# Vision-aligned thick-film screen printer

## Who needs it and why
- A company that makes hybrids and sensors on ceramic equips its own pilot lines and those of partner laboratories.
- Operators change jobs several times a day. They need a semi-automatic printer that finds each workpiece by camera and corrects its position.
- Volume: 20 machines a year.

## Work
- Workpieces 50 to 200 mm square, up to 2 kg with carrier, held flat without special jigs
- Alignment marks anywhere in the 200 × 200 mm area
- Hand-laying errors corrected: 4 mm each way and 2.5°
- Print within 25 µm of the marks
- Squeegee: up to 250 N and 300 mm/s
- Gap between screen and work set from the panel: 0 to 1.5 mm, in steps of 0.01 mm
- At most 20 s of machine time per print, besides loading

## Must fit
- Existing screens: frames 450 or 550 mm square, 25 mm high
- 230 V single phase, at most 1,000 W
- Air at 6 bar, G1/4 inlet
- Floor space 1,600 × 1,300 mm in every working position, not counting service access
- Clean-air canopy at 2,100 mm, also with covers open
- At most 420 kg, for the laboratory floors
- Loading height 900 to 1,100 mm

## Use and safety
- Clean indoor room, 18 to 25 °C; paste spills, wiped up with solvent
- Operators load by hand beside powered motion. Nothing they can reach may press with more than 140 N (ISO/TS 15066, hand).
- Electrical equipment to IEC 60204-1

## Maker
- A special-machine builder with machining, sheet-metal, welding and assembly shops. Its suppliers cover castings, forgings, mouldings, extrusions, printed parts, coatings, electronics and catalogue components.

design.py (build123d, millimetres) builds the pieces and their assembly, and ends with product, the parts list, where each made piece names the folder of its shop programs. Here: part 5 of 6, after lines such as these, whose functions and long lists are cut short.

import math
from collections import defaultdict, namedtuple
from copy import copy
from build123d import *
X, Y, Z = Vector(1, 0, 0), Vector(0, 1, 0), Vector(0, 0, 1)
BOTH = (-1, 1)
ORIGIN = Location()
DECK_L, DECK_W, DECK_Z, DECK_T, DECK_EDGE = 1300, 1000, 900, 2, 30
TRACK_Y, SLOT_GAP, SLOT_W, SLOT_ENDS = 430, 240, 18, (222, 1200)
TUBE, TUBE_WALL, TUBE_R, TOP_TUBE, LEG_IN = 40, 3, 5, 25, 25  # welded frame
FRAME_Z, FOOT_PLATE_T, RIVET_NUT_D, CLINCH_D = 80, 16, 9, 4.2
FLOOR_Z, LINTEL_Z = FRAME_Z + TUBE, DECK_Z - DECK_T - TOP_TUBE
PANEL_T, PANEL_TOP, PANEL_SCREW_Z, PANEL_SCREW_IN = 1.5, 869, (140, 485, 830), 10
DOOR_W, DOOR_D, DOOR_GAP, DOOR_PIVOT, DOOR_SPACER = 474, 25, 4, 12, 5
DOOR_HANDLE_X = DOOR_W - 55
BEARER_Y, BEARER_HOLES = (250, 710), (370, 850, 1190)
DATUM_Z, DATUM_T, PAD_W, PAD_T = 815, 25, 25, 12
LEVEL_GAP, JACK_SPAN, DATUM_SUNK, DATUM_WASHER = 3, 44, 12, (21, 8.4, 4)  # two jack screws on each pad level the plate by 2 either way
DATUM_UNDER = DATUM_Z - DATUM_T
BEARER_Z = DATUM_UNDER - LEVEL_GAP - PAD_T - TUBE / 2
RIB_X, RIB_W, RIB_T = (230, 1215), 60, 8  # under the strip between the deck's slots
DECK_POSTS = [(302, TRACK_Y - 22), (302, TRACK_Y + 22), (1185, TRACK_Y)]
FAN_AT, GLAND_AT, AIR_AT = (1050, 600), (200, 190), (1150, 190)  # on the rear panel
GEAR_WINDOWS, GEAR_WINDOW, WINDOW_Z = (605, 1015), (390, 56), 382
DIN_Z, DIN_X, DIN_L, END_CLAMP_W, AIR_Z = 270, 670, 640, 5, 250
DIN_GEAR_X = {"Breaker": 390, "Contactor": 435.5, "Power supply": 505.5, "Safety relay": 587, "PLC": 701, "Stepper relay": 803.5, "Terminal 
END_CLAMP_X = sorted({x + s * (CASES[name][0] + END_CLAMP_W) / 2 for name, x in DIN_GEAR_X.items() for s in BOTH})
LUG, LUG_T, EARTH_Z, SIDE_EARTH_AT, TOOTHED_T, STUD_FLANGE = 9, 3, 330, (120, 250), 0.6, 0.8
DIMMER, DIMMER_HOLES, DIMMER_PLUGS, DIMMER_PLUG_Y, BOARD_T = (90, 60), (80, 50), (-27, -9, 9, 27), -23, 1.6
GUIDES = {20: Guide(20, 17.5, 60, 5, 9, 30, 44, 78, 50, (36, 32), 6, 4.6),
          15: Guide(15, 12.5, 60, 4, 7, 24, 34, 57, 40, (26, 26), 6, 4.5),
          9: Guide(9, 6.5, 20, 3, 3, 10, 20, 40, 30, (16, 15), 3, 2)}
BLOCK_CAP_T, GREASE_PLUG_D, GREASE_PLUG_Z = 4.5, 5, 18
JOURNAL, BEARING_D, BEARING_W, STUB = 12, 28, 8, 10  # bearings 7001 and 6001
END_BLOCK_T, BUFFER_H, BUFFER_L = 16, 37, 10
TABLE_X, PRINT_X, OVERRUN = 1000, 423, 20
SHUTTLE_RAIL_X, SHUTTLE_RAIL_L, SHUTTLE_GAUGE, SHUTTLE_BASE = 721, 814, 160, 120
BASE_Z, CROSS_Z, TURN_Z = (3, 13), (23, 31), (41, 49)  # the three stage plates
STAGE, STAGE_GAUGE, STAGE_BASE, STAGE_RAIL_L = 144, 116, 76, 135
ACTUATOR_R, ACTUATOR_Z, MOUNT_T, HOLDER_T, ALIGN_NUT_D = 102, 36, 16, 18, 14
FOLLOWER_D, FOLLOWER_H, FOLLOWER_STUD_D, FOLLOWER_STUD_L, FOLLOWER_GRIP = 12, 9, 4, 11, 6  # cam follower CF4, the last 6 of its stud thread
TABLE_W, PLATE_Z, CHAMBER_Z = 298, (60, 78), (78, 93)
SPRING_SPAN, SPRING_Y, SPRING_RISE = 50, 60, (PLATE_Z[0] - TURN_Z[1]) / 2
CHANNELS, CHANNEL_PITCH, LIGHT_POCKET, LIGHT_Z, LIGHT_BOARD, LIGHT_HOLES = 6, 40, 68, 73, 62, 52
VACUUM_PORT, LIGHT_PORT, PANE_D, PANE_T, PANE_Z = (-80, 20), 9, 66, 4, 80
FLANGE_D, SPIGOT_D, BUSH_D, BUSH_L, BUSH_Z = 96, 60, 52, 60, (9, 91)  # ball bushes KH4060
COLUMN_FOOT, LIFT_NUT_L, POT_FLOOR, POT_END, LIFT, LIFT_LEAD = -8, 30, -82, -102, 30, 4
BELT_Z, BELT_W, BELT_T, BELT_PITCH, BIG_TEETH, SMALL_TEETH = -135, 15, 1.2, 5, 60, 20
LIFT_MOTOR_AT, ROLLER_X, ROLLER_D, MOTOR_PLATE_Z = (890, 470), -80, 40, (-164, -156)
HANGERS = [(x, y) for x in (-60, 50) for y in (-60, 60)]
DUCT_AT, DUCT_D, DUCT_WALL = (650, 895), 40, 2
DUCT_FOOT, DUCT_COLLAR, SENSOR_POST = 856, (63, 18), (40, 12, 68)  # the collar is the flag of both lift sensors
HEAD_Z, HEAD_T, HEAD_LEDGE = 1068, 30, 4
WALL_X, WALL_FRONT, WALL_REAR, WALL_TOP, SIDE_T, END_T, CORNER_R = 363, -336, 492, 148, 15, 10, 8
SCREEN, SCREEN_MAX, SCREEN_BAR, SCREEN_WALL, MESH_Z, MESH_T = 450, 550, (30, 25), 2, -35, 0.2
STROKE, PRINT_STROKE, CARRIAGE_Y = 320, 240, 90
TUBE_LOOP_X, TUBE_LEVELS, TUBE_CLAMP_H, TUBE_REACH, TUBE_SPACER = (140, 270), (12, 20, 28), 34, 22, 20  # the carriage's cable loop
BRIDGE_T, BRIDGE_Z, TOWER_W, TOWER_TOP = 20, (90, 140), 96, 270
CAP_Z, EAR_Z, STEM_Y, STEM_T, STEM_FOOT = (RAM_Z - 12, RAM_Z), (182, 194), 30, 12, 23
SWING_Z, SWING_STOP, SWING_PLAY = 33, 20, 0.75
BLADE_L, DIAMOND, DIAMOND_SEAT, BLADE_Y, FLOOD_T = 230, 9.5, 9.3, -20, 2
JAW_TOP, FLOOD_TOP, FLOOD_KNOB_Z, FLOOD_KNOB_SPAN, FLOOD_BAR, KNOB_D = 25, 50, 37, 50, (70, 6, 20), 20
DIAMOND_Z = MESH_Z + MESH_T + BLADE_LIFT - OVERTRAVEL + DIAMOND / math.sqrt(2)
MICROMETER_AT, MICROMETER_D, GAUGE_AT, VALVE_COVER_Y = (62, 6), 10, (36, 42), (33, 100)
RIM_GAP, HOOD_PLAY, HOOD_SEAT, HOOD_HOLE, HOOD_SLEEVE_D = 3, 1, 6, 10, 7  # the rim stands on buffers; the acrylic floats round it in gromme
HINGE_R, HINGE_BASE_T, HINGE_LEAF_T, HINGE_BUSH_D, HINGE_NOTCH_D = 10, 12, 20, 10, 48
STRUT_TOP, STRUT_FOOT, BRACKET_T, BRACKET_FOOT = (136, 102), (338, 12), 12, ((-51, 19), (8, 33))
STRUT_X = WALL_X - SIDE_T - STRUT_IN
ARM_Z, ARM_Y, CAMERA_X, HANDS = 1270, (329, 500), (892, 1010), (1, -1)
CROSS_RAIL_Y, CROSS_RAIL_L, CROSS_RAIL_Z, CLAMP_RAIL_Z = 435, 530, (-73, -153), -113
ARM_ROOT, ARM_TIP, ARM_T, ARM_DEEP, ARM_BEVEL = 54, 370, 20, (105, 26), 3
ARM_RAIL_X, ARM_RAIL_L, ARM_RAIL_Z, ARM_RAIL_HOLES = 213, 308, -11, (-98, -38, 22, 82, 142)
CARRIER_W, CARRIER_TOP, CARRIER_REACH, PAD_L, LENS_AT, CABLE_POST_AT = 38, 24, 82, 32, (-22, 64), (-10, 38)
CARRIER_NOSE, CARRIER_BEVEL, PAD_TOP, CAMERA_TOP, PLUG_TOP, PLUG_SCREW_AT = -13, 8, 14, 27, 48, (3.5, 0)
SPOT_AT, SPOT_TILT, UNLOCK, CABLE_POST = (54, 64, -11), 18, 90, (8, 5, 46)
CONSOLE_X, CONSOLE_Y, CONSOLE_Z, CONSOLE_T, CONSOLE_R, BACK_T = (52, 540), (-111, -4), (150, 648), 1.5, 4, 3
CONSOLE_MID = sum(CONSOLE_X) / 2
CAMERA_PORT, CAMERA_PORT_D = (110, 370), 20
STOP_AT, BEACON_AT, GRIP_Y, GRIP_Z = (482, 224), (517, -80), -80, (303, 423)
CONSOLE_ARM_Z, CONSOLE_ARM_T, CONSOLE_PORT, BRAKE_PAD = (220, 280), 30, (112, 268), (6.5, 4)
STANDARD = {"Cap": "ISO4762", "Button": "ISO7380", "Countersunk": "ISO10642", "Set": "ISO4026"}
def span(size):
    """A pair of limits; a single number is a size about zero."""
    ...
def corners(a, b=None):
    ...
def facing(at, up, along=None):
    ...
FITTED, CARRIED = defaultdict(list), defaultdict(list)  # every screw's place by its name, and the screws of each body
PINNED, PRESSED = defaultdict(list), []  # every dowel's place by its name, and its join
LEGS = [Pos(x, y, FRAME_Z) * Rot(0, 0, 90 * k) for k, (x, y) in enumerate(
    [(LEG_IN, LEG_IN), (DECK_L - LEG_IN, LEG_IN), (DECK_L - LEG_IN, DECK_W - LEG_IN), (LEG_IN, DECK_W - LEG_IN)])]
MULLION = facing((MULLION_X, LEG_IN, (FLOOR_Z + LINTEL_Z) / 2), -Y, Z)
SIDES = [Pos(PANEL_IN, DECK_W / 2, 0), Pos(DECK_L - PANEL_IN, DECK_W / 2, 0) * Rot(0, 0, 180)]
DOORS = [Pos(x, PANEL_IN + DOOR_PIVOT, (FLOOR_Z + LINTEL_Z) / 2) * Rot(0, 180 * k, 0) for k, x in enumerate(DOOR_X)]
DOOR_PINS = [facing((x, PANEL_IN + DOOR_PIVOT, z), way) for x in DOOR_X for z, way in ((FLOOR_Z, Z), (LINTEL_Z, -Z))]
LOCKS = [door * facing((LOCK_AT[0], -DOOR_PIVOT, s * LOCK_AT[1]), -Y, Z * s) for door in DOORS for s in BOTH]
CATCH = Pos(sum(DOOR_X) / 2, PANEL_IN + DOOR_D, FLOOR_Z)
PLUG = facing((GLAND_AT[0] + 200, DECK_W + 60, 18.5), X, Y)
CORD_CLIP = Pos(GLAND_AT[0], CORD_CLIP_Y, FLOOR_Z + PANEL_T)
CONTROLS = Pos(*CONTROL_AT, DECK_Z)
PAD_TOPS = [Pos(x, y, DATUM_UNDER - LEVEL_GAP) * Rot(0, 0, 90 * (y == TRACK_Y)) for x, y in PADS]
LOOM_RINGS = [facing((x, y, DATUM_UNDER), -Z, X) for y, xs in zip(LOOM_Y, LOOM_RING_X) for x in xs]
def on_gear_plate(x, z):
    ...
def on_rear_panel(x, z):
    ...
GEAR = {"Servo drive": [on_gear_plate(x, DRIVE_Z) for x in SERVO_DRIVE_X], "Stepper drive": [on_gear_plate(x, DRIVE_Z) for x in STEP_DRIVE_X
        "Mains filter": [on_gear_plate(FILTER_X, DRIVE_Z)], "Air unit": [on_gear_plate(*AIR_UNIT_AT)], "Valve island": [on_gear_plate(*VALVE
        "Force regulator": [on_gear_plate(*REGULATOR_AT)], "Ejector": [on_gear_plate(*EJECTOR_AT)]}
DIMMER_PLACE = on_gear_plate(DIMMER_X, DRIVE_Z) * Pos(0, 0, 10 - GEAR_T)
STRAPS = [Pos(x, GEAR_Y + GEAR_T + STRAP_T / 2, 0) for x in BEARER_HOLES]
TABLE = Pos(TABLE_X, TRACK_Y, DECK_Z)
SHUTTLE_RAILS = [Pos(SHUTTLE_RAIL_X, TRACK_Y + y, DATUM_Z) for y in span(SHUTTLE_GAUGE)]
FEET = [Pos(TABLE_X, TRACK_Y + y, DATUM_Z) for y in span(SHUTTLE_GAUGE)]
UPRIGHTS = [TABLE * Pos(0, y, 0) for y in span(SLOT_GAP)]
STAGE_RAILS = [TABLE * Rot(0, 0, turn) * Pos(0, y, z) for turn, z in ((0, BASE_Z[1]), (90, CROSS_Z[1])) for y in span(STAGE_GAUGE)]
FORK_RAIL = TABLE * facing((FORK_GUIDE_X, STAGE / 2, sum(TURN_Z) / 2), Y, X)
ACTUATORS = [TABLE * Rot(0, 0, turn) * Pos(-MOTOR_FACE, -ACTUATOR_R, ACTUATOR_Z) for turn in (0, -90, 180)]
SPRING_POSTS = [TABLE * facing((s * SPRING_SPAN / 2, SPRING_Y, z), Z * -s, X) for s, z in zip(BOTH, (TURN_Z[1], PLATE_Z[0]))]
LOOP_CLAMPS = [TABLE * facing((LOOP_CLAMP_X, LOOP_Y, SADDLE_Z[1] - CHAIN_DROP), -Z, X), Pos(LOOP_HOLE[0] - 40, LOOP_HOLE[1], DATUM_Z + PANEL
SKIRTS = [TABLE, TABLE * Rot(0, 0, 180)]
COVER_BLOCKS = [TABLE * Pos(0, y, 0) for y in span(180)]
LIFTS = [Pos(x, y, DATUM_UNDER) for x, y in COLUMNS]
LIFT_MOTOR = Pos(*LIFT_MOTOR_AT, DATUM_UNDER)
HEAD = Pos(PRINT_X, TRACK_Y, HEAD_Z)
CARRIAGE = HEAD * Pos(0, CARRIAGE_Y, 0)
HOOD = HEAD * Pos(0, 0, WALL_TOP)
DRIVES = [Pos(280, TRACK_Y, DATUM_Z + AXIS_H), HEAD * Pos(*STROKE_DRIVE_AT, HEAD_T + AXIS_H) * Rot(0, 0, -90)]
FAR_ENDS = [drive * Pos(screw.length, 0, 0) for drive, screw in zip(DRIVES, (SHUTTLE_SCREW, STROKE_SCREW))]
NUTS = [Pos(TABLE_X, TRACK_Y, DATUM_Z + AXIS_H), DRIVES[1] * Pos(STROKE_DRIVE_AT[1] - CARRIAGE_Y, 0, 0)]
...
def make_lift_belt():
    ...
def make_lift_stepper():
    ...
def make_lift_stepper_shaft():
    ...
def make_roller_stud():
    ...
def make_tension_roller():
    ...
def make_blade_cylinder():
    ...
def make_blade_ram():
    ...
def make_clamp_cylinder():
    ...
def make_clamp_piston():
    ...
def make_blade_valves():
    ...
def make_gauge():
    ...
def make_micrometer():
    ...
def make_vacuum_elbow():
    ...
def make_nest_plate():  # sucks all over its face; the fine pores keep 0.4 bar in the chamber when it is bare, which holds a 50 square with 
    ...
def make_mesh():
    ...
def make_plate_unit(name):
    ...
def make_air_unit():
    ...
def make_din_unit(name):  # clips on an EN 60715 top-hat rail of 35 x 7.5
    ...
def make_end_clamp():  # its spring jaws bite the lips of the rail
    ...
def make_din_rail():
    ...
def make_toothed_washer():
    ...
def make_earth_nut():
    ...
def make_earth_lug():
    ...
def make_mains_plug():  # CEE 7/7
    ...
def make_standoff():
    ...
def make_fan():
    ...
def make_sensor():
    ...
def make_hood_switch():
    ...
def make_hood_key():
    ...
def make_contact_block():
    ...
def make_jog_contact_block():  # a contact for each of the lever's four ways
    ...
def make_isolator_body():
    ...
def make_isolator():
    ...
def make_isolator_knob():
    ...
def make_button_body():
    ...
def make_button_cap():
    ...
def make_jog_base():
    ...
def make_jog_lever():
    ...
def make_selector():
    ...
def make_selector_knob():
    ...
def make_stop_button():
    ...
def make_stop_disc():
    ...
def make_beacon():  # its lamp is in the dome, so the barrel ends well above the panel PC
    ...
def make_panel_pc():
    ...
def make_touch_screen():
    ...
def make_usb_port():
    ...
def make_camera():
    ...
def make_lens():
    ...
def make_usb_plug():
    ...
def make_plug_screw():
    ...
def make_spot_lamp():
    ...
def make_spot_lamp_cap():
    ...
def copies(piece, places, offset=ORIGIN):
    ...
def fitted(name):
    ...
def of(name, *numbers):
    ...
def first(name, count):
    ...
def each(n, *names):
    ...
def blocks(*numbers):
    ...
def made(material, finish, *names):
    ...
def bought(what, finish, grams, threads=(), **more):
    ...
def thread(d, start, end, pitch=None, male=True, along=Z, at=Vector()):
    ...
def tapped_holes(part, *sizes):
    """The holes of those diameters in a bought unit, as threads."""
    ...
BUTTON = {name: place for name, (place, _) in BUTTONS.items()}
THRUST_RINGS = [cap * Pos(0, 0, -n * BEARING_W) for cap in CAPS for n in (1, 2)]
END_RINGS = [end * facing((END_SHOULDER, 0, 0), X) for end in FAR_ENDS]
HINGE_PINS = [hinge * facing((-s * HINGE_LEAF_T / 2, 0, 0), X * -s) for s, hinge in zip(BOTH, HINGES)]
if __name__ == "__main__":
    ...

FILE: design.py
    STRUT_PINS = [HOOD * facing((s * STRUT_X, *at), X * -s) for at in (STRUT_FOOT, STRUT_TOP) for s in BOTH]
    CROSS_X, MID_X, MID_Y, SILL_Z = (LEG_IN, DECK_L - LEG_IN), DECK_L / 2, DECK_W / 2, FRAME_Z + TUBE / 2
    assembly = Compound(children=[
        *copies(make_leg(), LEGS),  # Leg
        *copies(make_sill(), [Pos(MID_X, y, SILL_Z) for y in (LEG_IN, DECK_W - LEG_IN)]),  # Sill
        *copies(make_lintel(), [Pos(MID_X, y, LINTEL_Z + TOP_TUBE / 2) for y in (LEG_IN, DECK_W - LEG_IN)], Rot(0, 180, 0)),  # Lintel
        *copies(make_cross_tube(), [Pos(x, MID_Y, z) for z in (SILL_Z, BEARER_Z) for x in CROSS_X], Rot(0, 0, 90)),  # Cross tube
        *copies(make_top_cross_tube(), [Pos(x, MID_Y, LINTEL_Z + TOP_TUBE / 2) for x in CROSS_X], Rot(0, 0, 90)),  # Top cross tube
        *copies(make_bearer(), [Pos(MID_X, y, z) * Rot(turn, 0, 0) for z, turn in ((SILL_Z, 0), (BEARER_Z, 90)) for y in BEARER_Y]),  # Bearer
        MULLION * make_mullion(),  # Mullion-1
        *copies(make_foot_plate(), LEGS),  # Foot plate
        *copies(make_pad(), PAD_TOPS),  # Pad
        *copies(make_levelling_foot(), LEGS, Pos(0, 0, -FRAME_Z)),  # Levelling foot
        *copies(make_foot_nut(), LEGS, facing((0, 0, -FOOT_PLATE_T), -Z)),  # Foot nut
        ORIGIN * make_floor_pan(),  # Floor pan-1
        ORIGIN * make_switch_panel(),  # Switch panel-1
        ORIGIN * make_corner_strip(),  # Corner strip-1
        *copies(make_side_panel(), SIDES),  # Side panel
        ORIGIN * make_rear_panel(),  # Rear panel-1
        *copies(make_door(), DOORS),  # Door
        *copies(make_door_spacer(), DOOR_PINS[::2]),  # Door spacer
        *copies(make_shoulder_screw(), DOOR_PINS + HINGE_PINS + STRUT_PINS),  # Shoulder screw
        *copies(make_bow_handle(), DOORS, facing((DOOR_HANDLE_X, -DOOR_PIVOT, 0), -Y, Z)),  # Bow handle
        CATCH * make_door_catch(),  # Door catch-1
        CORD_CLIP * make_cord_clip(),  # Cord clip-1
        *copies(make_lock_body(), LOCKS),  # Lock body
        *copies(make_lock_spindle(), LOCKS),  # Lock spindle
        *copies(make_lock_cam(), LOCKS),  # Lock cam
        *copies(make_ring_nut(), LOCKS, facing((0, 0, -PANEL_T), -Z)),  # Lock ring
        *copies(make_rivet_nut(), [place for place, _ in RIVET_NUTS]),  # Rivet nut
        *copies(make_clinch_nut(), [place for place, _ in CLINCH_NUTS]),  # Clinch nut
        *copies(make_deck_clinch_nut(), [place for place, _ in DECK_CLINCH_NUTS]),  # Deck clinch nut
        ORIGIN * make_deck(),  # Deck-1
        Pos(0, TRACK_Y, DECK_Z - DECK_T - RIB_T / 2) * make_deck_rib(),  # Deck rib-1
        *copies(make_deck_post(), [Pos(x, y, DATUM_Z) for x, y in DECK_POSTS]),  # Deck post
        CONTROLS * make_control_plate(),  # Control plate-1
        ORIGIN * make_datum_plate(),  # Datum plate-1
        *copies(make_datum_washer(), DATUM_SCREWS.behind(DATUM_WASHER[2])),  # Datum washer
        *copies(make_loom_ring(), LOOM_RINGS),  # Loom ring

        ORIGIN * make_mounting_plate(),  # Mounting plate-1
        *copies(make_gear_strap(), STRAPS),  # Gear strap
        *copies(make_edge_trim(), [on_gear_plate(x, WINDOW_Z) for x in GEAR_WINDOWS]),  # Edge trim
        *copies(make_plate_unit("Servo drive"), GEAR["Servo drive"]),  # Servo drive
        *copies(make_plate_unit("Stepper drive"), GEAR["Stepper drive"]),  # Stepper drive
        *copies(make_plate_unit("Mains filter"), GEAR["Mains filter"]),  # Mains filter
        *copies(make_plate_unit("Valve island"), GEAR["Valve island"]),  # Valve island
        *copies(make_plate_unit("Force regulator"), GEAR["Force regulator"]),  # Force regulator
        *copies(make_plate_unit("Ejector"), GEAR["Ejector"]),  # Ejector
        *copies(make_air_unit(), GEAR["Air unit"]),  # Air unit
        on_gear_plate(DIN_X, DIN_Z) * make_din_rail(),  # DIN rail-1
        *copies(make_end_clamp(), [on_gear_plate(x, DIN_Z) for x in END_CLAMP_X]),  # End clamp
        on_gear_plate(DIN_GEAR_X["Breaker"], DIN_Z) * make_din_unit("Breaker"),  # Breaker-1
        on_gear_plate(DIN_GEAR_X["Contactor"], DIN_Z) * make_din_unit("Contactor"),  # Contactor-1
        on_gear_plate(DIN_GEAR_X["Power supply"], DIN_Z) * make_din_unit("Power supply"),  # Power supply-1
        on_gear_plate(DIN_GEAR_X["Safety relay"], DIN_Z) * make_din_unit("Safety relay"),  # Safety relay-1
        on_gear_plate(DIN_GEAR_X["PLC"], DIN_Z) * make_din_unit("PLC"),  # PLC-1
        on_gear_plate(DIN_GEAR_X["Stepper relay"], DIN_Z) * make_din_unit("Stepper relay"),  # Stepper relay-1
        on_gear_plate(DIN_GEAR_X["Terminal row"], DIN_Z) * make_din_unit("Terminal row"),  # Terminal row-1
        DIMMER_PLACE * make_dimmer_board(),  # Dimmer board-1
        *copies(make_standoff(), [DIMMER_PLACE * Pos(x, y, -10) for x, y in corners(*DIMMER_HOLES)]),  # Standoff
        *copies(make_earth_stud(), EARTH_STUDS),  # Earth stud
        *copies(make_toothed_washer(), EARTH_POINTS),  # Toothed washer
        *copies(make_earth_lug(), EARTH_POINTS, Pos(0, 0, TOOTHED_T)),  # Earth lug
        *copies(make_earth_nut(), EARTH_STUDS, Pos(0, 0, STUD_FLANGE + TOOTHED_T + 1)),  # Earth nut
        PLUG * make_mains_plug(),  # Mains plug-1
        on_rear_panel(*FAN_AT) * make_fan(),  # Fan-1
        on_rear_panel(*GLAND_AT) * make_cable_gland(),  # Cable gland-1
        on_rear_panel(*AIR_AT) * make_air_inlet(),  # Air inlet-1
        *copies(make_gland_nut(), [on_rear_panel(*GLAND_AT), on_rear_panel(*AIR_AT)], facing((0, 0, -PANEL_T), -Z)),  # Gland nut
        BUTTON["Isolator"] * make_isolator(),  # Isolator-1
        BUTTON["Isolator"] * make_isolator_knob(),  # Isolator knob-1
        BUTTON["Isolator"] * make_isolator_body(),  # Isolator body-1
        BUTTON["Reset button"] * make_button_body(),  # Reset button-1
        BUTTON["Reset button"] * make_button_cap(),  # Reset cap-1
        BUTTON["Start button"] * make_button_body(),  # Start button-1
        BUTTON["Start button"] * make_button_cap(),  # Start cap-1
        BUTTON["Jog lever"] * make_jog_base(),  # Jog switch-1
        BUTTON["Jog lever"] * make_jog_lever(),  # Jog lever-1
        BUTTON["Selector"] * make_selector(),  # Selector-1
        BUTTON["Selector"] * Rot(0, 0, 45) * make_selector_knob(),  # Selector knob-1
        BUTTON["Stop button"] * make_stop_button(),  # Stop button-1
        BUTTON["Stop button"] * Pos(0, 0, -1) * make_stop_disc(),  # Stop disc-1
        BUTTON["Beacon"] * make_beacon(),  # Beacon-1
        *copies(make_contact_block(), [BUTTON[name] for name in SWITCHED]),  # Contact block
        BUTTON["Jog lever"] * make_jog_contact_block(),  # Jog contact block-1
        *copies(make_ring_nut(), [place * facing((0, 0, -t), -Z) for place, t in BUTTONS.values()]),  # Ring nut

        *copies(make_drive_bracket(), DRIVES),  # Drive bracket
        *copies(make_servo_motor(), DRIVES),  # Servo motor
        *copies(make_servo_shaft(), DRIVES),  # Servo shaft
        *copies(make_coupling(), DRIVES),  # Coupling
        *copies(make_inner_ring(), THRUST_RINGS),  # Thrust inner ring
        *copies(make_outer_ring(), THRUST_RINGS),  # Thrust outer ring
        *copies(make_bearing_cap(), CAPS),  # Bearing cap
        *copies(make_lock_nut(), LOCK_NUTS),  # Lock nut
        *copies(make_end_block(), FAR_ENDS),  # End block
        *copies(make_inner_ring(), END_RINGS),  # End inner ring
        *copies(make_outer_ring(), END_RINGS),  # End outer ring
        *copies(make_buffer_block(), BUFFER_BLOCKS),  # Buffer block
        *copies(make_buffer(), [*(place * facing((0, 0, BUFFER_H), X) for place in BUFFER_BLOCKS), *STOP_RODS]),  # Buffer
        *copies(make_sensor(), SENSORS),  # Sensor
        *copies(make_sensor_flag(), FLAGS),  # Sensor flag
        *copies(make_stage_flag(), STAGE_FLAGS),  # Stage flag
        LIFT_POST * make_sensor_post(),  # Sensor post-1
        DRIVES[0] * make_shuttle_screw(),  # Shuttle screw-1
        NUTS[0] * make_shuttle_nut(),  # Shuttle nut-1
        NUTS[0] * make_shuttle_nut_block(),  # Shuttle nut block-1
        *copies(make_shuttle_rail(), SHUTTLE_RAILS),  # Shuttle rail
        *copies(make_shuttle_block(), [foot * Pos(x, 0, 0) for foot in FEET for x in span(SHUTTLE_BASE)]),  # Shuttle block
        *copies(make_saddle_foot(), FEET),  # Saddle foot
        TABLE * make_saddle(),  # Saddle-1
        TABLE * make_cable_guide(),  # Cable guide-1
        *copies(make_loop_clamp(), LOOP_CLAMPS),  # Loop clamp
        LOOP_CLAMPS[0] * make_chain_post(),  # Chain post-1
        ORIGIN * make_chain_tray(),  # Chain tray-1
        *copies(make_upright(), UPRIGHTS),  # Upright

        TABLE * make_stage_base(),  # Stage base-1
        TABLE * make_x_plate(),  # X plate-1
        TABLE * make_y_plate(),  # Y plate-1
        *copies(make_stage_rail(), STAGE_RAILS),  # Stage rail
        FORK_RAIL * make_fork_rail(),  # Fork rail-1
        *copies(make_stage_block(), [*(rail * Pos(x, 0, 0) for rail in STAGE_RAILS for x in span(STAGE_BASE)), FORK_RAIL, STEM_BLOCK]),  # Stage block
        *copies(make_stepper_mount(), [*ACTUATORS[:2], ACTUATORS[2] * Pos(MOUNT_T, 0, 0) * Rot(0, 180, 0)]),  # Stepper mount
        *copies(make_align_stepper(), ACTUATORS),  # Align stepper
        *copies(make_align_screw(), ACTUATORS),  # Align screw
        *copies(make_align_nut(), ACTUATORS),  # Align nut
        TABLE * make_x_nut_holder(),  # X nut holder-1
        TABLE * make_y_nut_holder(),  # Y nut holder-1
        TABLE * make_fork(),  # Fork-1
        TABLE * make_ring_bearing_outer(),  # Ring bearing outer-1
        TABLE * make_ring_bearing_inner(),  # Ring bearing inner-1
        TABLE * Pos(0, ACTUATOR_R, PLATE_Z[0]) * make_cam_follower(),  # Cam follower-1
        TABLE * Pos(0, ACTUATOR_R, PLATE_Z[0] + FOLLOWER_GRIP) * make_follower_nut(),  # Follower nut-1
        TABLE * make_table_plate(),  # Table plate-1
        TABLE * make_vacuum_chamber(),  # Vacuum chamber-1
        TABLE * Pos(*VACUUM_PORT, CHAMBER_Z[0]) * make_vacuum_elbow(),  # Vacuum elbow-1
        TABLE * Pos(0, 0, LIGHT_Z) * make_backlight_board(),  # Backlight board-1
        TABLE * make_nest_plate(),  # Nest plate-1
        TABLE * Pos(0, 0, PANE_Z) * make_light_pane(),  # Light pane-1
        *copies(make_spring_post(), SPRING_POSTS),  # Spring post
        TABLE * facing((0, SPRING_Y, TURN_Z[1] + SPRING_RISE), X, Y) * make_turn_spring(),  # Turn spring-1
        *copies(make_table_skirt(), SKIRTS),  # Table skirt
        TABLE * make_front_apron(),  # Front apron-1
        TABLE * make_rear_apron(),  # Rear apron-1
        TABLE * make_end_bar(),  # End bar-1
        TABLE * make_end_skirt(),  # End skirt-1
        *copies(make_cover_block(), COVER_BLOCKS),  # Cover block
        TABLE * make_table_cover(),  # Table cover-1

        *copies(make_bush_housing(), LIFTS),  # Bush housing
        *copies(make_ball_bush(), [lift * Pos(0, 0, z) for z in BUSH_Z for lift in LIFTS]),  # Ball bush
        *copies(make_bush_spacer(), LIFTS, Pos(0, 0, BUSH_Z[0] + BUSH_L)),  # Bush spacer
        *copies(make_wiper(), LIFTS, Pos(0, 0, BUSH_Z[1] + BUSH_L)),  # Wiper
        *copies(make_column(), LIFTS),  # Column
        *copies(make_lift_nut(), LIFTS),  # Lift nut
        *copies(make_lift_screw(), LIFTS),  # Lift screw
        *copies(make_lift_pot(), LIFTS),  # Lift pot
        *copies(make_lift_pulley(), LIFTS),  # Lift pulley
        Pos(0, 0, DATUM_UNDER + BELT_Z) * make_lift_belt(),  # Lift belt-1
        *copies(make_hanger(), [LIFT_MOTOR * Pos(x, y, MOTOR_PLATE_Z[1]) for x, y in HANGERS]),  # Hanger
        LIFT_MOTOR * make_lift_motor_plate(),  # Lift motor plate-1
        LIFT_MOTOR * make_lift_stepper(),  # Lift stepper-1
        LIFT_MOTOR * make_lift_stepper_shaft(),  # Lift stepper shaft-1
        LIFT_MOTOR * make_motor_pulley(),  # Motor pulley-1
        LIFT_MOTOR * Pos(ROLLER_X, 0, 0) * make_roller_stud(),  # Roller stud-1
        LIFT_MOTOR * Pos(ROLLER_X, 0, BELT_Z - 11) * make_tension_roller(),  # Tension roller-1
        LIFT_MOTOR * facing((ROLLER_X, 0, MOTOR_PLATE_Z[0]), -Z) * make_roller_nut(),  # Roller nut-1
        Pos(*DUCT_AT, DUCT_FOOT) * make_cable_duct(),  # Cable duct-1
        Pos(*DUCT_AT, DUCT_FOOT) * make_duct_collar(),  # Duct collar-1
        Pos(*DUCT_AT, DECK_Z) * make_duct_grommet(),  # Duct grommet-1

        HEAD * make_head_plate(),  # Head plate-1
        *copies(make_window_filler(), SCREEN_RAILS),  # Window filler
        HEAD * make_left_wall(),  # Left wall-1
        HEAD * make_right_wall(),  # Right wall-1
        HEAD * make_front_wall(),  # Front wall-1
        HEAD * make_rear_wall(),  # Rear wall-1
        *copies(make_pillar(), PILLAR_SCREWS.frames, Pos(0, 0, HEAD_T)),  # Pillar
        *copies(make_stop_rod(), STOP_RODS, Rot(180, 0, 0)),  # Stop rod
        HEAD * make_inner_cover(),  # Inner cover-1
        HOOD_SWITCH * make_hood_switch(),  # Hood switch-1
        Pos(SWITCH_LEAD) * make_switch_grommet(),  # Switch grommet-1
        HEAD * make_left_screen_rail(),  # Left screen rail-1
        HEAD * make_right_screen_rail(),  # Right screen rail-1
        *copies(make_clamp_cylinder(), CLAMPS),  # Clamp cylinder
        *copies(make_clamp_piston(), CLAMPS),  # Clamp piston
        *copies(make_screen_bar(), [HEAD * Rot(0, 0, 90 * k) for k in range(4)], Pos(0, (SCREEN_BAR[0] - SCREEN) / 2, MESH_Z + MESH_T + SCREEN_BAR[1] / 2)),  # Screen bar
        HEAD * Pos(0, 0, MESH_Z) * make_mesh(),  # Mesh-1
        DRIVES[1] * make_stroke_screw(),  # Stroke screw-1
        NUTS[1] * make_stroke_nut(),  # Stroke nut-1
        NUTS[1] * make_stroke_nut_block(),  # Stroke nut block-1
        *copies(make_stroke_rail(), STROKE_RAILS),  # Stroke rail
        *copies(make_guide_block(), BLOCKS_15),  # Guide block
        *copies(make_block_cap(), BLOCK_ENDS),  # Block cap
        *copies(make_block_seal(), BLOCK_ENDS),  # Block seal
        *copies(make_grease_plug(), BLOCK_ENDS, Pos(0, 0, GREASE_PLUG_Z)),  # Grease plug
        *copies(make_shoe(), SHOES),  # Shoe
        CARRIAGE * make_bridge(),  # Bridge-1
        CARRIAGE * make_tower(),  # Tower-1
        STEM_RAIL * make_stem_rail(),  # Stem rail-1
        STEM_BLOCK * make_stem_pad(),  # Stem pad-1
        *copies(make_tube_clamp(), TUBE_CLAMPS),  # Tube clamp
        TUBE_CLAMPS[1] * Pos(0, 0, -TUBE_SPACER) * make_tube_spacer(),  # Tube spacer-1
        *copies(make_blade_cylinder(), RAMS),  # Blade cylinder
        *copies(make_blade_ram(), RAMS),  # Blade ram
        RAMS[0] * Pos(*GAUGE_AT, TOWER_TOP) * make_gauge(),  # Gauge-1
        *copies(make_ram_cap(), RAMS),  # Ram cap
        RAMS[0] * make_squeegee_stem(),  # Squeegee stem-1
        CARRIAGE * make_blade_holder(),  # Blade holder-1
        SWING_PIVOT * Rot(180, 0, 0) * make_thread_insert(),  # Thread insert-1
        SWING_PIVOT * make_squeegee_knob(),  # Squeegee knob-1
        CARRIAGE * make_blade_jaw(),  # Blade jaw-1
        CARRIAGE * Pos(0, BLADE_Y, DIAMOND_Z) * Rot(45, 0, 0) * make_squeegee(),  # Squeegee-1
        CARRIAGE * make_flood_stem(),  # Flood stem-1
        CARRIAGE * make_flood_blade(),  # Flood blade-1
        CARRIAGE * Pos(0, STEM_Y - FLOOD_BAR[1] / 2, FLOOD_KNOB_Z) * make_flood_bar(),  # Flood bar-1
        *copies(make_flood_knob(), [CARRIAGE * facing((x, STEM_Y + STEM_T, z), Y) for x, z in FLOOD_KNOBS]),  # Flood knob
        *copies(make_micrometer(), RAMS, Pos(*MICROMETER_AT, 0)),  # Micrometer
        CARRIAGE * make_valve_cover(),  # Valve cover-1
        CARRIAGE * make_blade_valves(),  # Blade valves-1

        HOOD * make_hood(),  # Hood-1
        HOOD * make_front_rim(),  # Front rim-1
        HOOD * make_rear_rim(),  # Rear rim-1
        *copies(make_side_rim(), SIDE_RIMS),  # Side rim
        *copies(make_hood_grommet(), HOOD_MOUNTS),  # Hood grommet
        *copies(make_hood_sleeve(), HOOD_MOUNTS),  # Hood sleeve
        *copies(make_hood_buffer(), SIDE_RIMS, Pos(0, WALL_FRONT + 40, RIM_GAP)),  # Hood buffer
        HOOD_HANDLE_SCREWS.frames[0] * make_hood_handle(),  # Hood handle-1

        HOOD_KEY * make_hood_key(),  # Hood key-1
        *copies(make_hinge_base(), HINGE_BASES),  # Hinge base
        *copies(make_hinge_bush(), HINGE_BASES, facing((-HINGE_BASE_T / 2, 0, 0), X)),  # Hinge bush
        *copies(make_hinge_leaf(), HINGES),  # Hinge leaf
        *copies(make_strut_bracket(), STRUT_BRACKETS),  # Strut bracket
        *copies(make_strut_spacer(), STRUT_SPACERS),  # Strut spacer
        *copies(make_strut_lug(), STRUT_LUGS),  # Strut lug
        *copies(make_strut_rod(), STRUTS),  # Strut rod
        *copies(make_strut_tube(), STRUTS),  # Strut tube

        *copies(make_cross_rail(), CROSS_RAILS),  # Cross rail
        CROSS_CLAMP * make_cross_clamp_rail(),  # Cross clamp rail-1
        *copies(make_end_stop(), END_STOPS),  # End stop
        ARMS[0] * make_front_arm_saddle(),  # Front arm saddle-1
        ARMS[1] * make_rear_arm_saddle(),  # Rear arm saddle-1
        ARMS[0] * make_front_arm(),  # Front arm-1
        ARMS[1] * make_rear_arm(),  # Rear arm-1
        *copies(make_arm_lever(), LEVERS[:2]),  # Arm lever
        *copies(make_slot_nut(), [*(CROSS_CLAMP * Pos(at, 0, 0) for at in SADDLE_AT), *CARRIERS]),  # Slot nut
        *copies(make_arm_rail(), ARM_RAILS),  # Arm rail
        *copies(make_arm_clamp_rail(), ARM_CLAMPS),  # Arm clamp rail
        CARRIERS[0] * make_front_carrier(),  # Front carrier-1
        CARRIERS[1] * make_rear_carrier(),  # Rear carrier-1
        *copies(make_clamp_pad(), CARRIERS),  # Clamp pad
        *copies(make_camera_lever(), LEVERS[2:]),  # Camera lever
        *copies(make_camera(), CAMERAS),  # Camera
        *copies(make_lens(), CAMERAS),  # Lens
        *copies(make_usb_plug(), CAMERAS),  # USB plug
        *copies(make_plug_screw(), CAMERAS, Pos(*PLUG_SCREW_AT, 0)),  # Plug screw
        *copies(make_spot_lamp(), SPOTS),  # Spot lamp
        *copies(make_spot_lamp_cap(), SPOTS, Rot(0, SPOT_TILT, 0)),  # Spot lamp cap
        *copies(make_cable_post(), CABLE_POSTS),  # Cable post
        *copies(make_cable_holder(), CABLE_POSTS),  # Cable holder
        *copies(make_holder_tie(), CABLE_POSTS, facing((36, 0, CABLE_POST[2] + 8), X, Z)),  # Holder tie

        CONSOLE * make_post_socket(),  # Post socket-1
        CONSOLE * make_post_flange(),  # Post flange-1
        CONSOLE * make_post(),  # Post-1
        FRICTION_SCREWS.behind(FRICTION_SCREWS.length + BRAKE_PAD[1])[0] * make_brake_pad(),  # Brake pad-1
        CONSOLE * make_console_arm(),  # Console arm-1
        CONSOLE * make_console_arm_lid(),  # Console arm lid-1
        CONSOLE * make_console_back(),  # Console back-1
        CONSOLE * facing((CAMERA_PORT[0], CONSOLE_Y[1] + BACK_T, CAMERA_PORT[1]), Y) * make_console_grommet(),  # Console grommet-1
        CONSOLE * make_console_box(),  # Console box-1
        CONSOLE * make_fascia(),  # Fascia-1
        CONSOLE * Pos(CONSOLE_MID, 0, 0) * make_panel_pc(),  # Panel PC-1
        CONSOLE * Pos(CONSOLE_MID, 0, 0) * make_touch_screen(),  # Touch screen-1
        CONSOLE * facing((CONSOLE_X[1], GRIP_Y, sum(GRIP_Z) / 2), X, Z) * make_console_handle(),  # Console handle-1
        USB_PORT * make_usb_port(),  # USB port-1

        *fitted("Button screw M3x6"),  # Button screw M3x6
        *fitted("Button screw M3x8"),  # Button screw M3x8
        *fitted("Button screw M4x6"),  # Button screw M4x6
        *fitted("Button screw M4x8"),  # Button screw M4x8
        *fitted("Button screw M4x10"),  # Button screw M4x10
        *fitted("Button screw M4x16"),  # Button screw M4x16
        *fitted("Button screw M4x25"),  # Button screw M4x25
        *fitted("Button screw M5x12"),  # Button screw M5x12
        *fitted("Button screw M5x16"),  # Button screw M5x16
        *fitted("Button screw M5x35"),  # Button screw M5x35
        *fitted("Button screw M6x10"),  # Button screw M6x10
        *fitted("Button screw M6x12"),  # Button screw M6x12
        *fitted("Button screw M6x16"),  # Button screw M6x16
        *fitted("Cap screw M3x6"),  # Cap screw M3x6
        *fitted("Cap screw M3x8"),  # Cap screw M3x8
        *fitted("Cap screw M3x10"),  # Cap screw M3x10
        *fitted("Cap screw M3x20"),  # Cap screw M3x20
        *fitted("Cap screw M3x25"),  # Cap screw M3x25
        *fitted("Cap screw M4x12"),  # Cap screw M4x12
        *fitted("Cap screw M4x16"),  # Cap screw M4x16
        *fitted("Cap screw M4x20"),  # Cap screw M4x20
        *fitted("Cap screw M4x25"),  # Cap screw M4x25
        *fitted("Cap screw M4x30"),  # Cap screw M4x30
        *fitted("Cap screw M4x35"),  # Cap screw M4x35
        *fitted("Cap screw M4x40"),  # Cap screw M4x40
        *fitted("Cap screw M4x60"),  # Cap screw M4x60
        *fitted("Cap screw M4x65"),  # Cap screw M4x65
        *fitted("Cap screw M5x10"),  # Cap screw M5x10
        *fitted("Cap screw M5x12"),  # Cap screw M5x12
        *fitted("Cap screw M5x16"),  # Cap screw M5x16
        *fitted("Cap screw M5x20"),  # Cap screw M5x20
        *fitted("Cap screw M5x35"),  # Cap screw M5x35
        *fitted("Cap screw M5x40"),  # Cap screw M5x40
        *fitted("Cap screw M5x45"),  # Cap screw M5x45
        *fitted("Cap screw M5x50"),  # Cap screw M5x50
        *fitted("Cap screw M6x8"),  # Cap screw M6x8
        *fitted("Cap screw M6x16"),  # Cap screw M6x16
        *fitted("Cap screw M6x20"),  # Cap screw M6x20
        *fitted("Cap screw M6x30"),  # Cap screw M6x30
        *fitted("Cap screw M6x35"),  # Cap screw M6x35
        *fitted("Cap screw M6x40"),  # Cap screw M6x40
        *fitted("Cap screw M6x45"),  # Cap screw M6x45
        *fitted("Cap screw M6x50"),  # Cap screw M6x50
        *fitted("Cap screw M8x30"),  # Cap screw M8x30
        *fitted("Cap screw M8x55"),  # Cap screw M8x55
        *fitted("Cap screw M10x30"),  # Cap screw M10x30
        *fitted("Countersunk screw M3x8"),  # Countersunk screw M3x8
        *fitted("Countersunk screw M3x10"),  # Countersunk screw M3x10
        *fitted("Countersunk screw M4x12"),  # Countersunk screw M4x12
        *fitted("Countersunk screw M5x20"),  # Countersunk screw M5x20
        *fitted("Set screw M4x8"),  # Set screw M4x8
        *fitted("Set screw M5x6"),  # Set screw M5x6
        *fitted("Set screw M5x8"),  # Set screw M5x8
        *fitted("Set screw M5x10"),  # Set screw M5x10
        *fitted("Set screw M6x10"),  # Set screw M6x10
        *fitted("Set screw M8x8"),  # Set screw M8x8
        *fitted("Set screw M8x12"),  # Set screw M8x12
        *fitted("Set screw M10x12"),  # Set screw M10x12
        *fitted("Set screw M10x20"),  # Set screw M10x20
        *fitted("Set screw M12x25"),  # Set screw M12x25
        *copies(make_dowel(5, 10), PINNED["Dowel 5x10"]),  # Dowel 5x10
        *copies(make_dowel(8, 16), PINNED["Dowel 8x16"]),  # Dowel 8x16
        *copies(make_dowel(8, 24), PINNED["Dowel 8x24"]),  # Dowel 8x24
    ])

    ALUMINIUM, PAINT, BRUSHED, ANODISED, BLACK = "aluminium 6061-T6", "#c9cbc8 paint", "brushed stainless steel", "anodised aluminium", "black plastic"
    HG20, EG15, MGN9, LOCK = "HG20 linear guide", "EG15 linear guide", "MGN9 linear guide", "quarter-turn cabinet lock with detents"
    SERVO, ALIGNER, LIFTER = "AC servo motor 230 V 400 W, 1.27 N m, 17-bit encoder", "NEMA 17 stepper motor 24 V 1.5 A with ball screw 8 x 1", "NEMA 23 stepper motor 24 V 4.2 A, 3 N m"
    FOUR, TWO = (1, 2, 3, 4), (1, 2)
    STRUT = "friction gas strut 8/18, 160 N extended and 205 N compressed, 40 N of friction"  # the pair gives 39 N m against the shut hood's 39
    M22, JOURNAL_THREAD = thread(22, 0, -16, 1), thread(JOURNAL, -2 * BEARING_W, -30, 1, along=X)
    HALF_BLOCK = GUIDES[15].long / 2
    ARMS_MEET = ARM_Y[1] - ARM_Y[0] - CARRIER_REACH - ARM_T / 2 - GUIDES[15].rail_h
    ARM_RANGES = [(HALF_BLOCK - CROSS_RAIL_L / 2 - SADDLE_AT[0], ARMS_MEET), (-ARMS_MEET, CROSS_RAIL_L / 2 - HALF_BLOCK - SADDLE_AT[1])]
    CAMERA_RANGES = [(WALL_FACE + ARM_ROOT + PAD_L / 2 - x, WALL_FACE + ARM_RAIL_X + ARM_RAIL_HOLES[-1] - 3.5 - HALF_BLOCK - x) for x in CAMERA_X]
    SWING = math.degrees(math.asin(SWING_PLAY / SWING_STOP))
    STROKE_RANGE, PRINT_AT = (-STROKE / 2 - CARRIAGE_Y, STROKE / 2 - CARRIAGE_Y), PRINT_X - TABLE_X
    PRINT_FROM, PRINT_TO = [y - CARRIAGE_Y - BLADE_Y for y in span(PRINT_STROKE)]  # toward the flood blade and the screen's stops

    product = {
        "name": "Vision-aligned thick-film screen printer",
        "yearly": 20,
        "pieces": {
            **made("mild steel S235", PAINT, "Leg", "Sill", "Lintel", "Cross tube", "Top cross tube", "Bearer", "Mullion", "Pad"),
            "Foot plate": {"folder": "foot_plate", "material": "mild steel S235", "finish": PAINT, "threads": thread(16, 0, -FOOT_PLATE_T, male=False)},
            **made("steel DC01", PAINT, "Switch panel", "Corner strip", "Side panel", "Rear panel", "Door", "Console box", "Console back", "Console arm lid", "Window filler"),
            **made("galvanised steel DX51D", "zinc steel", "Floor pan"),
            **made("mild steel S235", "zinc steel", "Gear strap"),
            **made("steel DC01", "zinc steel", "Sensor flag", "Stage flag"),
            **made("aluminium 5052-H32", "aluminium", "Mounting plate", "Cable guide"),
            **made("stainless steel 304", BRUSHED, "Deck", "Table skirt", "Front apron", "Rear apron", "End skirt", "Table cover", "Cable duct", "Flood blade",
                   "Valve cover", "Post", "Cable post", "Deck rib", "Chain tray", "Flood bar"),
            **made("stainless steel 303", "stainless steel", "Bush housing", "Post flange"),
            **made("hardened shaft steel", "chrome", "Column"),  # bought ground to h6 and hard 2 mm deep; its spigot is hard-turned and its holes lie in the soft core
            **made(ALUMINIUM, "aluminium", "Datum plate", "Bush spacer", "Hanger", "Pillar", "Stop rod", "Screen bar", "Lift motor plate", "Deck post",
                   "Sensor post", "Chain post"),
            **made(ALUMINIUM, ANODISED, "Drive bracket", "Bearing cap", "End block", "Buffer block", "Shuttle nut block", "Stroke nut block", "Saddle foot", "Saddle",
                   "Upright", "Stage base", "X plate", "Y plate", "Stepper mount", "X nut holder", "Y nut holder", "Fork", "Table plate", "End bar", "Cover block",
                   "Lift pot", "Left screen rail", "Right screen rail", "Shoe", "Bridge", "Tower", "Ram cap", "Squeegee stem", "Blade holder", "Blade jaw", "Flood stem",
                   "Front arm saddle", "Rear arm saddle", "Front arm", "Rear arm", "Front carrier", "Rear carrier", "Cable holder", "Post socket", "Stem pad"),
            **made(ALUMINIUM, PAINT, "Head plate", "Left wall", "Right wall", "Front wall", "Rear wall", "Front rim", "Rear rim", "Side rim", "Strut bracket",
                   "Strut spacer", "Strut lug", "Hinge base", "Hinge leaf", "Console arm"),
            **made(ALUMINIUM, "#4d4a4b anodised aluminium", "Vacuum chamber", "Control plate", "Fascia"),
            **made(ALUMINIUM, "#1d1d1f anodised aluminium", "End stop", "Clamp pad"),
            **made("aluminium 6063-T6", ANODISED, "Cross clamp rail", "Arm clamp rail"),
            **made("aluminium 5052-H32", PAINT, "Inner cover"),
            **made("acetal (POM)", "white plastic", "Door spacer", "Brake pad"),
            **made("acrylic", "clear", "Light pane"),
            **made("acrylic", "clear #1fa6b8", "Hood"),
            **made("TPU", "#b0502a plastic", "Squeegee"),  # cast polyurethane strip of 70 Shore A
            **made("FR4", "green", "Dimmer board", "Backlight board"),
            **{name: {"bought": f"{STANDARD[name.split()[0]]} {name.split()[2]}", "finish": "stainless steel"} for name in FITTED},
            **{name: {"bought": "ISO2338 " + name.split()[1]} for name in PINNED},
            "Follower nut": {"bought": "ISO4032 M4"}, "Datum washer": bought("DIN 7349 heavy washer M8", "zinc steel", 9),
            "Squeegee knob": bought("knurled shoulder thumb screw 8 x 12, M6", "stainless steel", 26, thread(6, 0, -11)),
            "Flood knob": bought("knurled thumb screw M5 x 20", "stainless steel", 22, thread(5, 0, -20)),
            "Thread insert": bought("solid thread insert M6 in M10, 12 long", "stainless steel", 4.5, thread(10, 0, 12) + thread(6, 0, 12, male=False)),
            "Duct collar": bought("DIN 705 set collar 40, mild steel", "zinc steel", 255, thread(10, DUCT_D / 2, DUCT_COLLAR[0] / 2, male=False, along=Y, at=Z * DUCT_COLLAR[1] / 2)),
            "Foot nut": {"bought": "ISO4032 M16"}, "Gland nut": {"bought": "ISO4035 M16x1.5"}, "Roller nut": {"bought": "ISO4032 M10"},
            "Earth nut": {"bought": "ISO4032 M5"}, "Toothed washer": bought("DIN 6798 toothed lock washer M5", "zinc steel", 0.25),
            "Standoff": {"bought": "STANDOFF M3x10"}, "Cable gland": {"bought": "GLAND M16"},
            "Ring nut": bought("panel nut M22 x 1", BLACK, 3, thread(22, 0, 6, 1, male=False)),
            "Shoulder screw": bought("ISO 7379 shoulder screw 8 x 12, M6, class 12.9", "blackened steel", 12, thread(6, 0, -11)),
            "Clinch nut": {"bought": "CLINCH M3"}, "Rivet nut": bought("knurled flush rivet nut M6", "zinc steel", 3, thread(6, -4, -11, male=False)),
            "Deck clinch nut": bought("hardened stainless self-clinching nut M3 for stainless sheet", "stainless steel", 0.35, thread(3, -1.4, 1.5, male=False)),

            "Earth stud": bought("weld stud M5 x 10, coppered steel", "copper", 1.6, thread(5, STUD_FLANGE, 10), material="mild steel S235"),
            "Lock body": bought(LOCK, "chrome", 35, thread(22, 0, -18, 1.5)), "Lock spindle": bought(LOCK, "chrome", 45, tapped_holes(make_lock_spindle(), 5)),
            "Lock cam": bought("cam 45 for a quarter-turn lock", "zinc steel", 21), "Lock ring": bought("thin nut M22 x 1.5", "zinc steel", 11, thread(22, 0, 6, 1.5, male=False)),
            "Spring post": bought("grooved spring post M4", "steel", 2, thread(4, 0, -6)),
            "Turn spring": bought("extension spring, wire 1, 7 across, free length 37, 1.8 N/mm", "steel", 3, material="spring steel", flexible=True),
            "Loop clamp": bought("end bracket with strain relief for an energy chain 25", BLACK, 11), "Tube clamp": bought("three-way tube clamp 6", BLACK, 15),
            "Tube spacer": bought("spacer sleeve 12 x 20 for M4", "aluminium", 5), "Cord clip": bought("nylon cable clamp 8", BLACK, 0.6),
            "Loom ring": bought("polyamide cable ring 50 x 83", BLACK, 11),
            "Holder tie": bought("cable tie 2.5 x 100", BLACK, 0.25),
            "Edge trim": bought("edge grommet strip for 4 mm sheet", "black rubber", 20, material="rubber"),
            "Switch grommet": bought("grommet 4 for a hole of 7", "black rubber", 0.4, material="rubber"),
            "Lock nut": bought("bearing lock nut M12 x 1", "blackened steel", 12, thread(JOURNAL, 0, 12, 1, male=False)),
            "Slot nut": bought("T-slot nut M5", "zinc steel", 5, tapped_holes(make_slot_nut(), 5)),
            "Levelling foot": bought("levelling foot 80, M16", "zinc steel", 480, thread(16, 30, 105)),
            "Bow handle": bought("bow handle 120, polyamide, M6 bushes", BLACK, 55, tapped_holes(make_bow_handle(), 6)),
            "Console handle": bought("oval bow handle 120, aluminium, M6", "black paint", 130, tapped_holes(make_console_handle(), 6)),
            "Arm lever": bought("adjustable clamp lever M5 x 50", BLACK, 38, thread(5, 0, -50)),
            "Camera lever": bought("adjustable clamp lever M5 x 20", "#f2601a plastic", 34, thread(5, 0, -20)),
            "Door catch": bought("double magnetic door catch", BLACK, 35),
            "Buffer": bought("rubber buffer 15 x 10 on an M5 stud", "black rubber", 6, thread(5, 0, -10)),
            "Duct grommet": bought("grommet 40 for a hole of 44", "black rubber", 4, material="rubber"),
            "Console grommet": bought("grommet 13 for a hole of 20", "black rubber", 2, material="rubber"),
            "Hinge bush": bought("PTFE-lined plain bush 8 x 10 x 12", "bronze", 2.5), "Hood buffer": {"bought": "FOOT 12x3"},
            "Hood handle": bought("bow handle 120, polyamide, counterbored for M6", BLACK, 48),
            "Hood grommet": bought("grommet 7 for a hole of 10", "black rubber", 0.5, material="rubber"), "Hood sleeve": bought("spacer sleeve 7 x 6 for M5", "stainless steel", 0.8),
            "Strut rod": bought(STRUT, "chrome", 90), "Strut tube": bought(STRUT, "black paint", 110),
            "Shuttle rail": bought(HG20, "steel", 1800), "Shuttle block": bought(HG20, "steel", 300, tapped_holes(make_shuttle_block(), 5)),
            "Stroke rail": bought(EG15, "steel", 575), "Cross rail": bought(EG15, "steel", 660), "Arm rail": bought(EG15, "steel", 385),
            "Guide block": bought(EG15, "steel", 140, tapped_holes(make_guide_block(), 4)),
            "Block cap": bought(EG15, "#1f5a3c plastic", 3), "Block seal": bought(EG15, "#b3231e plastic", 2), "Grease plug": bought(EG15, "chrome", 0.4),
            "Stage rail": bought(MGN9, "steel", 51), "Fork rail": bought(MGN9, "steel", 21), "Stem rail": bought(MGN9, "steel", 27),
            "Stage block": bought(MGN9, "steel", 26, tapped_holes(make_stage_block(), 3)),
            "Shuttle screw": bought("ball screw 20 x 20", "steel", 2150, JOURNAL_THREAD), "Shuttle nut": bought("ball screw 20 x 20", "steel", 300),
            "Stroke screw": bought("ball screw 16 x 10", "steel", 800, JOURNAL_THREAD), "Stroke nut": bought("ball screw 16 x 10", "steel", 190),
            "Lift screw": bought("lead screw Tr20x4 with bronze nut", "steel", 275, thread(JOURNAL, POT_END, POT_END - 13, 1)),
            "Lift nut": bought("lead screw Tr20x4 with bronze nut", "bronze", 380),
            "Thrust inner ring": bought("angular contact ball bearing 7001", "steel", 7), "Thrust outer ring": bought("angular contact ball bearing 7001", "steel", 15),
            "End inner ring": {"bought": "BEARING 6001"}, "End outer ring": {"bought": "BEARING 6001"},
            "Ring bearing outer": bought("crossed roller bearing RU66", "steel", 360),
            "Ring bearing inner": bought("crossed roller bearing RU66", "steel", 260, tapped_holes(make_ring_bearing_inner(), 4)),
            "Cam follower": bought("cam follower CF4, roller 12", "steel", 8, thread(FOLLOWER_STUD_D, FOLLOWER_STUD_L - 6, FOLLOWER_STUD_L)),
            "Ball bush": bought("linear ball bearing KH4060", "steel", 185), "Wiper": bought("rod wiper 40 x 52 x 5/8 in a steel case", "black rubber", 15),
            "Coupling": bought("backlash-free jaw coupling 30 x 35, bores 14 and 10", "aluminium", 55, tapped_holes(make_coupling(), 5)),
            "Lift pulley": bought("timing pulley HTD 5M, 60 teeth", "aluminium", 380, tapped_holes(make_lift_pulley(), 5)),
            "Motor pulley": bought("timing pulley HTD 5M, 20 teeth", "aluminium", 45, tapped_holes(make_motor_pulley(), 4)),
            "Lift belt": bought("endless timing belt HTD 5M, 15 wide, corded polyurethane", "black rubber", 200),
            "Roller stud": bought("ball-bearing tension roller 40 x 22 on an M10 stud", "steel", 75, thread(10, MOTOR_PLATE_Z[1], MOTOR_PLATE_Z[1] - 20)),
            "Tension roller": bought("ball-bearing tension roller 40 x 22 on an M10 stud", "steel", 150),
            "Servo motor": bought(SERVO, "black paint", 1170), "Servo shaft": bought(SERVO, "steel", 130),
            "Align stepper": bought(ALIGNER, "black paint", 280, tapped_holes(make_align_stepper(), 3)),
            "Align screw": bought(ALIGNER, "steel", 52), "Align nut": bought(ALIGNER, "steel", 22),
            "Lift stepper": bought(LIFTER, "black paint", 1550), "Lift stepper shaft": bought(LIFTER, "steel", 53),
            "Blade cylinder": bought("guided air cylinder 25 x 40", "aluminium", 740, tapped_holes(make_blade_cylinder(), 4, 5)),
            "Blade ram": bought("guided air cylinder 25 x 40", "steel", 540, tapped_holes(make_blade_ram(), 6)),
            "Clamp cylinder": bought("compact air cylinder 25 x 10, spring return", "aluminium", 70),
            "Clamp piston": bought("compact air cylinder 25 x 10, spring return", "steel", 20),
            "Blade valves": bought("two 5/2 solenoid valves 24 V 1 W, each on a pilot check plate, on a manifold with pressure switches", BLACK, 200,
                                   tapped_holes(make_blade_valves(), 4)),
            "Gauge": bought("pressure gauge 34, 10 bar, M5", "stainless steel", 35, thread(5, 0, -4)),
            "Micrometer": bought("micrometer head 15 with spindle lock, stem 10", "chrome", 130),
            "Mesh": bought("stainless printing mesh with emulsion", "#44525c paint", 45),
            "Nest plate": bought("porous vacuum stone 252 x 15, sintered glass, ground flat, edges sealed", "#ffffff opal plastic", 1350),
            "Vacuum elbow": bought("push-in elbow 6, M8", "nickel", 12, thread(8, 0, 6)),
            "Air inlet": bought("bulkhead union G1/4", "nickel", 45, thread(16, 0, -20, 1.5) + thread(13.157, 14, 2, 1.337, male=False)),
            "Air unit": bought("filter regulator G1/4 with 24 V dump valve and pressure switch", "aluminium", 650),
            "Valve island": bought("valve island 24 V 3 W, three valves, one regulator plate and one pilot check plate", "#555a60 plastic", 400),
            "Force regulator": bought("proportional pressure regulator 24 V 3 W, 0 to 6 bar", "#d8d8d4 plastic", 250),
            "Ejector": bought("vacuum ejector with 24 V vacuum switch", BLACK, 120),
            "Servo drive": bought("servo drive 230 V 400 W, 8.4 A peak, with safe stop 1, safe torque off and safely limited torque", BLACK, 900),
            "Stepper drive": bought("stepper drive 24 V 4.2 A", BLACK, 230),
            "Mains filter": bought("mains filter 230 V 10 A", "zinc steel", 350),
            "Breaker": bought("two-pole circuit breaker 230 V C10", "#d8d8d4 plastic", 220),
            "Contactor": bought("contactor 230 V 12 A, coil 24 V", "#555a60 plastic", 480),
            "Power supply": bought("power supply 230 V to 24 V 20 A, fused", "aluminium", 1500),
            "Safety relay": bought("configurable two-channel safety relay 24 V with six separate outputs", "#e8c21a plastic", 330),
            "Stepper relay": bought("safety output relay 24 V 6 A DC: two paths, each of two force-guided contacts in series", "#e8c21a plastic", 260),
            "PLC": bought("PLC 24 V 15 W with six motion axes", "#555a60 plastic", 650),
            "Terminal row": bought("terminal block, 21 ways: 230 V 20 A inlet, earth bar, and 24 V 20 A with a fuse for each outlet", "#9a9c9e plastic", 220),
            "Earth lug": bought("ring terminal M5 for earth", "brass", 2), "Mains plug": bought("mains plug 230 V 16 A with earth", BLACK, 55),
            "DIN rail": bought("top-hat rail 35 x 7.5", "zinc steel", 215),
            "End clamp": bought("snap-on end clamp for a 35 mm top-hat rail", "#9a9c9e plastic", 6),
            "Fan": bought("fan 120 x 25, 24 V 3 W", BLACK, 160, tapped_holes(make_fan(), 4)),
            "Sensor": bought("inductive sensor 24 V, 8 x 23, top sensing, range 2.5", "#d9771c plastic", 3),
            "Hood switch": bought("coded magnetic safety switch 24 V, two channels", "#e8c21a plastic", 40), "Hood key": bought("coded magnet for a guard", "#e8c21a plastic", 10),
            "Isolator": bought("main switch 230 V 20 A", "#d9a514 plastic", 60, M22), "Isolator knob": bought("main switch 230 V 20 A", "#b3231e plastic", 25),
            "Isolator body": bought("clip-on two-pole body of a main switch 230 V 20 A", BLACK, 90),
            "Contact block": bought("clip-on contact block 24 V, two contacts, for 22 mm panel devices", BLACK, 25),
            "Jog contact block": bought("clip-on contact block 24 V, four contacts, for 22 mm panel devices", BLACK, 45),
            "Reset button": bought("push button 22, blue, 24 V", BLACK, 35, M22), "Reset cap": bought("push button 22, blue, 24 V", "#4a628a plastic", 3),
            "Start button": bought("push button 22, green, 24 V", "#d0d0d0 plastic", 35, M22), "Start cap": bought("push button 22, green, 24 V", "#128a55 plastic", 3),
            "Jog switch": bought("four-way jog switch 24 V", BLACK, 25, M22), "Jog lever": bought("four-way jog switch 24 V", "chrome", 2),
            "Selector": bought("selector switch 22, spring return, 24 V", "white plastic", 35, M22), "Selector knob": bought("selector switch 22, spring return, 24 V", BLACK, 4),
            "Stop button": bought("emergency stop button 40, two contacts, 24 V", "#e23b24 plastic", 60, M22),
            "Stop disc": bought("emergency stop legend disc", "#d9a514 plastic", 4),
            "Beacon": bought("signal lamp 22, 24 V 0.5 W", "white plastic", 25, M22),
            "Panel PC": bought("17 inch panel PC 24 V 50 W", "#5a5a5e paint", 5200, tapped_holes(make_panel_pc(), 4)),
            "Touch screen": bought("17 inch panel PC 24 V 50 W", "#eefcff plastic", 700),
            "USB port": bought("twin USB panel port 5 V", BLACK, 30, tapped_holes(make_usb_port(), 3)),
            "Camera": bought("USB camera 5 V 1.5 W, C-mount", "black paint", 70, tapped_holes(make_camera(), 3) + thread(25.4, -20, -14, 0.794, male=False)
                             + thread(2, CAMERA_TOP, CAMERA_TOP - 4, 0.4, male=False, at=Vector(PLUG_SCREW_AT))),
            "Lens": bought("C-mount macro lens 50 mm, focused at 180", "aluminium", 110, thread(25.4, -16, -20, 0.794)),
            "USB plug": bought("USB plug of the camera lead", "#5b8fd6 plastic", 8),
            "Plug screw": bought("thumb screw M2 of a locking camera plug", "stainless steel", 1.2, thread(2, CAMERA_TOP, CAMERA_TOP - 3, 0.4)),
            "Spot lamp": bought("LED spot lamp 24 V 1 W on a swivel holder", "black paint", 55),
            "Spot lamp cap": bought("LED spot lamp 24 V 1 W on a swivel holder", "aluminium", 3),
        },
        "bodies": {name: members + CARRIED[name] for name, members in {
            "cabinet": ["Deck-1"],
            **{name: [*each(n, "Door", "Bow handle"), *each(n + 2, "Earth stud", "Toothed washer", "Earth lug", "Earth nut"),
                      *of("Lock body", 2 * n - 1, 2 * n), *of("Lock ring", 2 * n - 1, 2 * n)] for n, name in enumerate(DOOR_BODIES, 1)},
            **{name: each(n, "Lock spindle", "Lock cam") for n, name in enumerate(LOCK_BODIES, 1)},
            "shuttle": [*first("Shuttle block", 4), *first("Saddle foot", 2), *first("Upright", 2), *first("Stage rail", 2), "Sensor-6",
                        *each(1, "Saddle", "Shuttle nut", "Shuttle nut block", "Stage base", "X nut holder", "Align nut", "Cable guide", "Loop clamp",
                              "Chain post", "Sensor flag")],
            **{f"{axis.lower()} screw": [f"{axis} screw-1", *of("Thrust inner ring", 2 * n - 1, 2 * n), *each(n, "Servo shaft", "Coupling", "Lock nut", "End inner ring")]
               for n, axis in enumerate(("Shuttle", "Stroke"), 1)},
            "x stage": ["X plate-1", "Sensor-7", "Stage flag-1", *first("Stage block", 4), *of("Stage rail", 3, 4), *first("Stepper mount", 2), *first("Align stepper", 2)],
            "y stage": [*each(1, "Y plate", "Y nut holder", "Fork rail", "Ring bearing outer", "Spring post", "Turn spring"), *of("Stage block", 5, 6, 7, 8), "Align nut-2", "Sensor-8",
                        "Stage flag-2", *each(3, "Stepper mount", "Align stepper")],
            "fork": ["Fork-1", "Stage block-9", "Align nut-3"],
            **{f"align screw {n}": [f"Align screw-{n}"] for n in (1, 2, 3)},
            "table": [*each(1, "Table plate", "Ring bearing inner", "Cam follower", "Follower nut", "Vacuum chamber", "Vacuum elbow", "Backlight board", "Nest plate",
                            "Front apron", "Rear apron", "End bar", "End skirt", "Table cover", "Light pane"), "Spring post-2", "Stage flag-3",
                      *first("Table skirt", 2), *first("Cover block", 2)],
            **{f"lift screw {n}": [*each(n, "Lift screw", "Lift pulley"), f"Lock nut-{n + 2}", *of("Thrust inner ring", 2 * n + 3, 2 * n + 4)] for n in FOUR},
            "lift motor": each(1, "Lift stepper shaft", "Motor pulley"),
            "tension roller": ["Tension roller-1"],
            "head": [*each(1, "Head plate", "Left wall", "Right wall", "Front wall", "Rear wall", "Inner cover", "Hood switch", "Cable duct", "Cross clamp rail",
                           "Switch grommet", "Tube spacer", "Duct collar", "Left screen rail", "Right screen rail"),
                     "Tube clamp-2", *each(9, "Toothed washer", "Earth lug"), *of("Shoulder screw", 7, 8), *of("Clinch nut", 1, 2),
                     *(c for n in FOUR for c in each(n, "Column", "Lift nut", "Pillar", "Clamp cylinder")),
                     *(c for n in TWO for c in each(n, "Stop rod", "Stroke rail", "Hinge base", "Hinge bush", "Strut lug", "Window filler", "Cross rail", "End stop")),
                     *each(2, "Drive bracket", "Servo motor", "Bearing cap", "End block", "End outer ring"), *of("Thrust outer ring", 3, 4),
                     *of("Buffer block", 5, 6), *of("Buffer", 5, 6, 7, 8), *of("Sensor", 4, 5)],
            **{f"clamp {n}": [f"Clamp piston-{n}"] for n in FOUR},
            "screen": [*first("Screen bar", 4), "Mesh-1"],
            "carriage": [*each(1, "Bridge", "Tower", "Stroke nut", "Stroke nut block", "Gauge", "Valve cover", "Blade valves", "Stem pad", "Tube clamp"), *blocks(*FOUR),
                         *first("Shoe", 2), *first("Blade cylinder", 2), "Stage block-10", "Sensor flag-2"],
            "squeegee ram": each(1, "Blade ram", "Ram cap", "Micrometer", "Squeegee stem", "Stem rail"),
            "squeegee": each(1, "Blade holder", "Blade jaw", "Squeegee", "Thread insert", "Squeegee knob"),
            "flood ram": [*each(2, "Blade ram", "Ram cap", "Micrometer"), *each(1, "Flood stem", "Flood blade", "Flood bar"), *first("Flood knob", 2)],
            "hood": [*each(1, "Hood", "Front rim", "Rear rim", "Hood handle", "Hood key"), *of("Shoulder screw", 5, 6, 9, 10),
                     *first("Hood grommet", len(HOOD_MOUNTS)), *first("Hood sleeve", len(HOOD_MOUNTS)),
                     *(c for n in TWO for c in each(n, "Side rim", "Hinge leaf", "Strut bracket", "Strut spacer", "Hood buffer"))],
            **{f"{part.lower()} {n}": [f"{part}-{n}"] for part in ("Strut rod", "Strut tube") for n in TWO},
            **{f"{side.lower()} arm": [f"{side} arm-1", f"{side} arm saddle-1", *blocks(4 + n, 6 + n), *each(n, "Slot nut", "Arm rail", "Arm clamp rail")]
               for n, side in enumerate(("Front", "Rear"), 1)},
            **{f"{side.lower()} camera": [f"{side} carrier-1", f"Slot nut-{n + 2}", *blocks(8 + n),
                                          *each(n, "Clamp pad", "Camera", "Lens", "USB plug", "Spot lamp", "Spot lamp cap", "Cable post", "Cable holder", "Plug screw", "Holder tie")]
               for n, side in enumerate(("Front", "Rear"), 1)},
            **{f"{body} lock": [lever] for body, lever in zip(ARM_BODIES + CARRIER_BODIES, first("Arm lever", 2) + first("Camera lever", 2))},
            "console": [*each(1, "Post", "Console arm", "Console arm lid", "Console back", "Console box", "Fascia", "Panel PC", "Touch screen", "Console handle",
                              "Console grommet", "USB port", "Stop button", "Stop disc", "Beacon"), CONTACTS["Stop button"], *of("Ring nut", 6, 7), *of("Clinch nut", *range(3, 17))],
        }.items()},
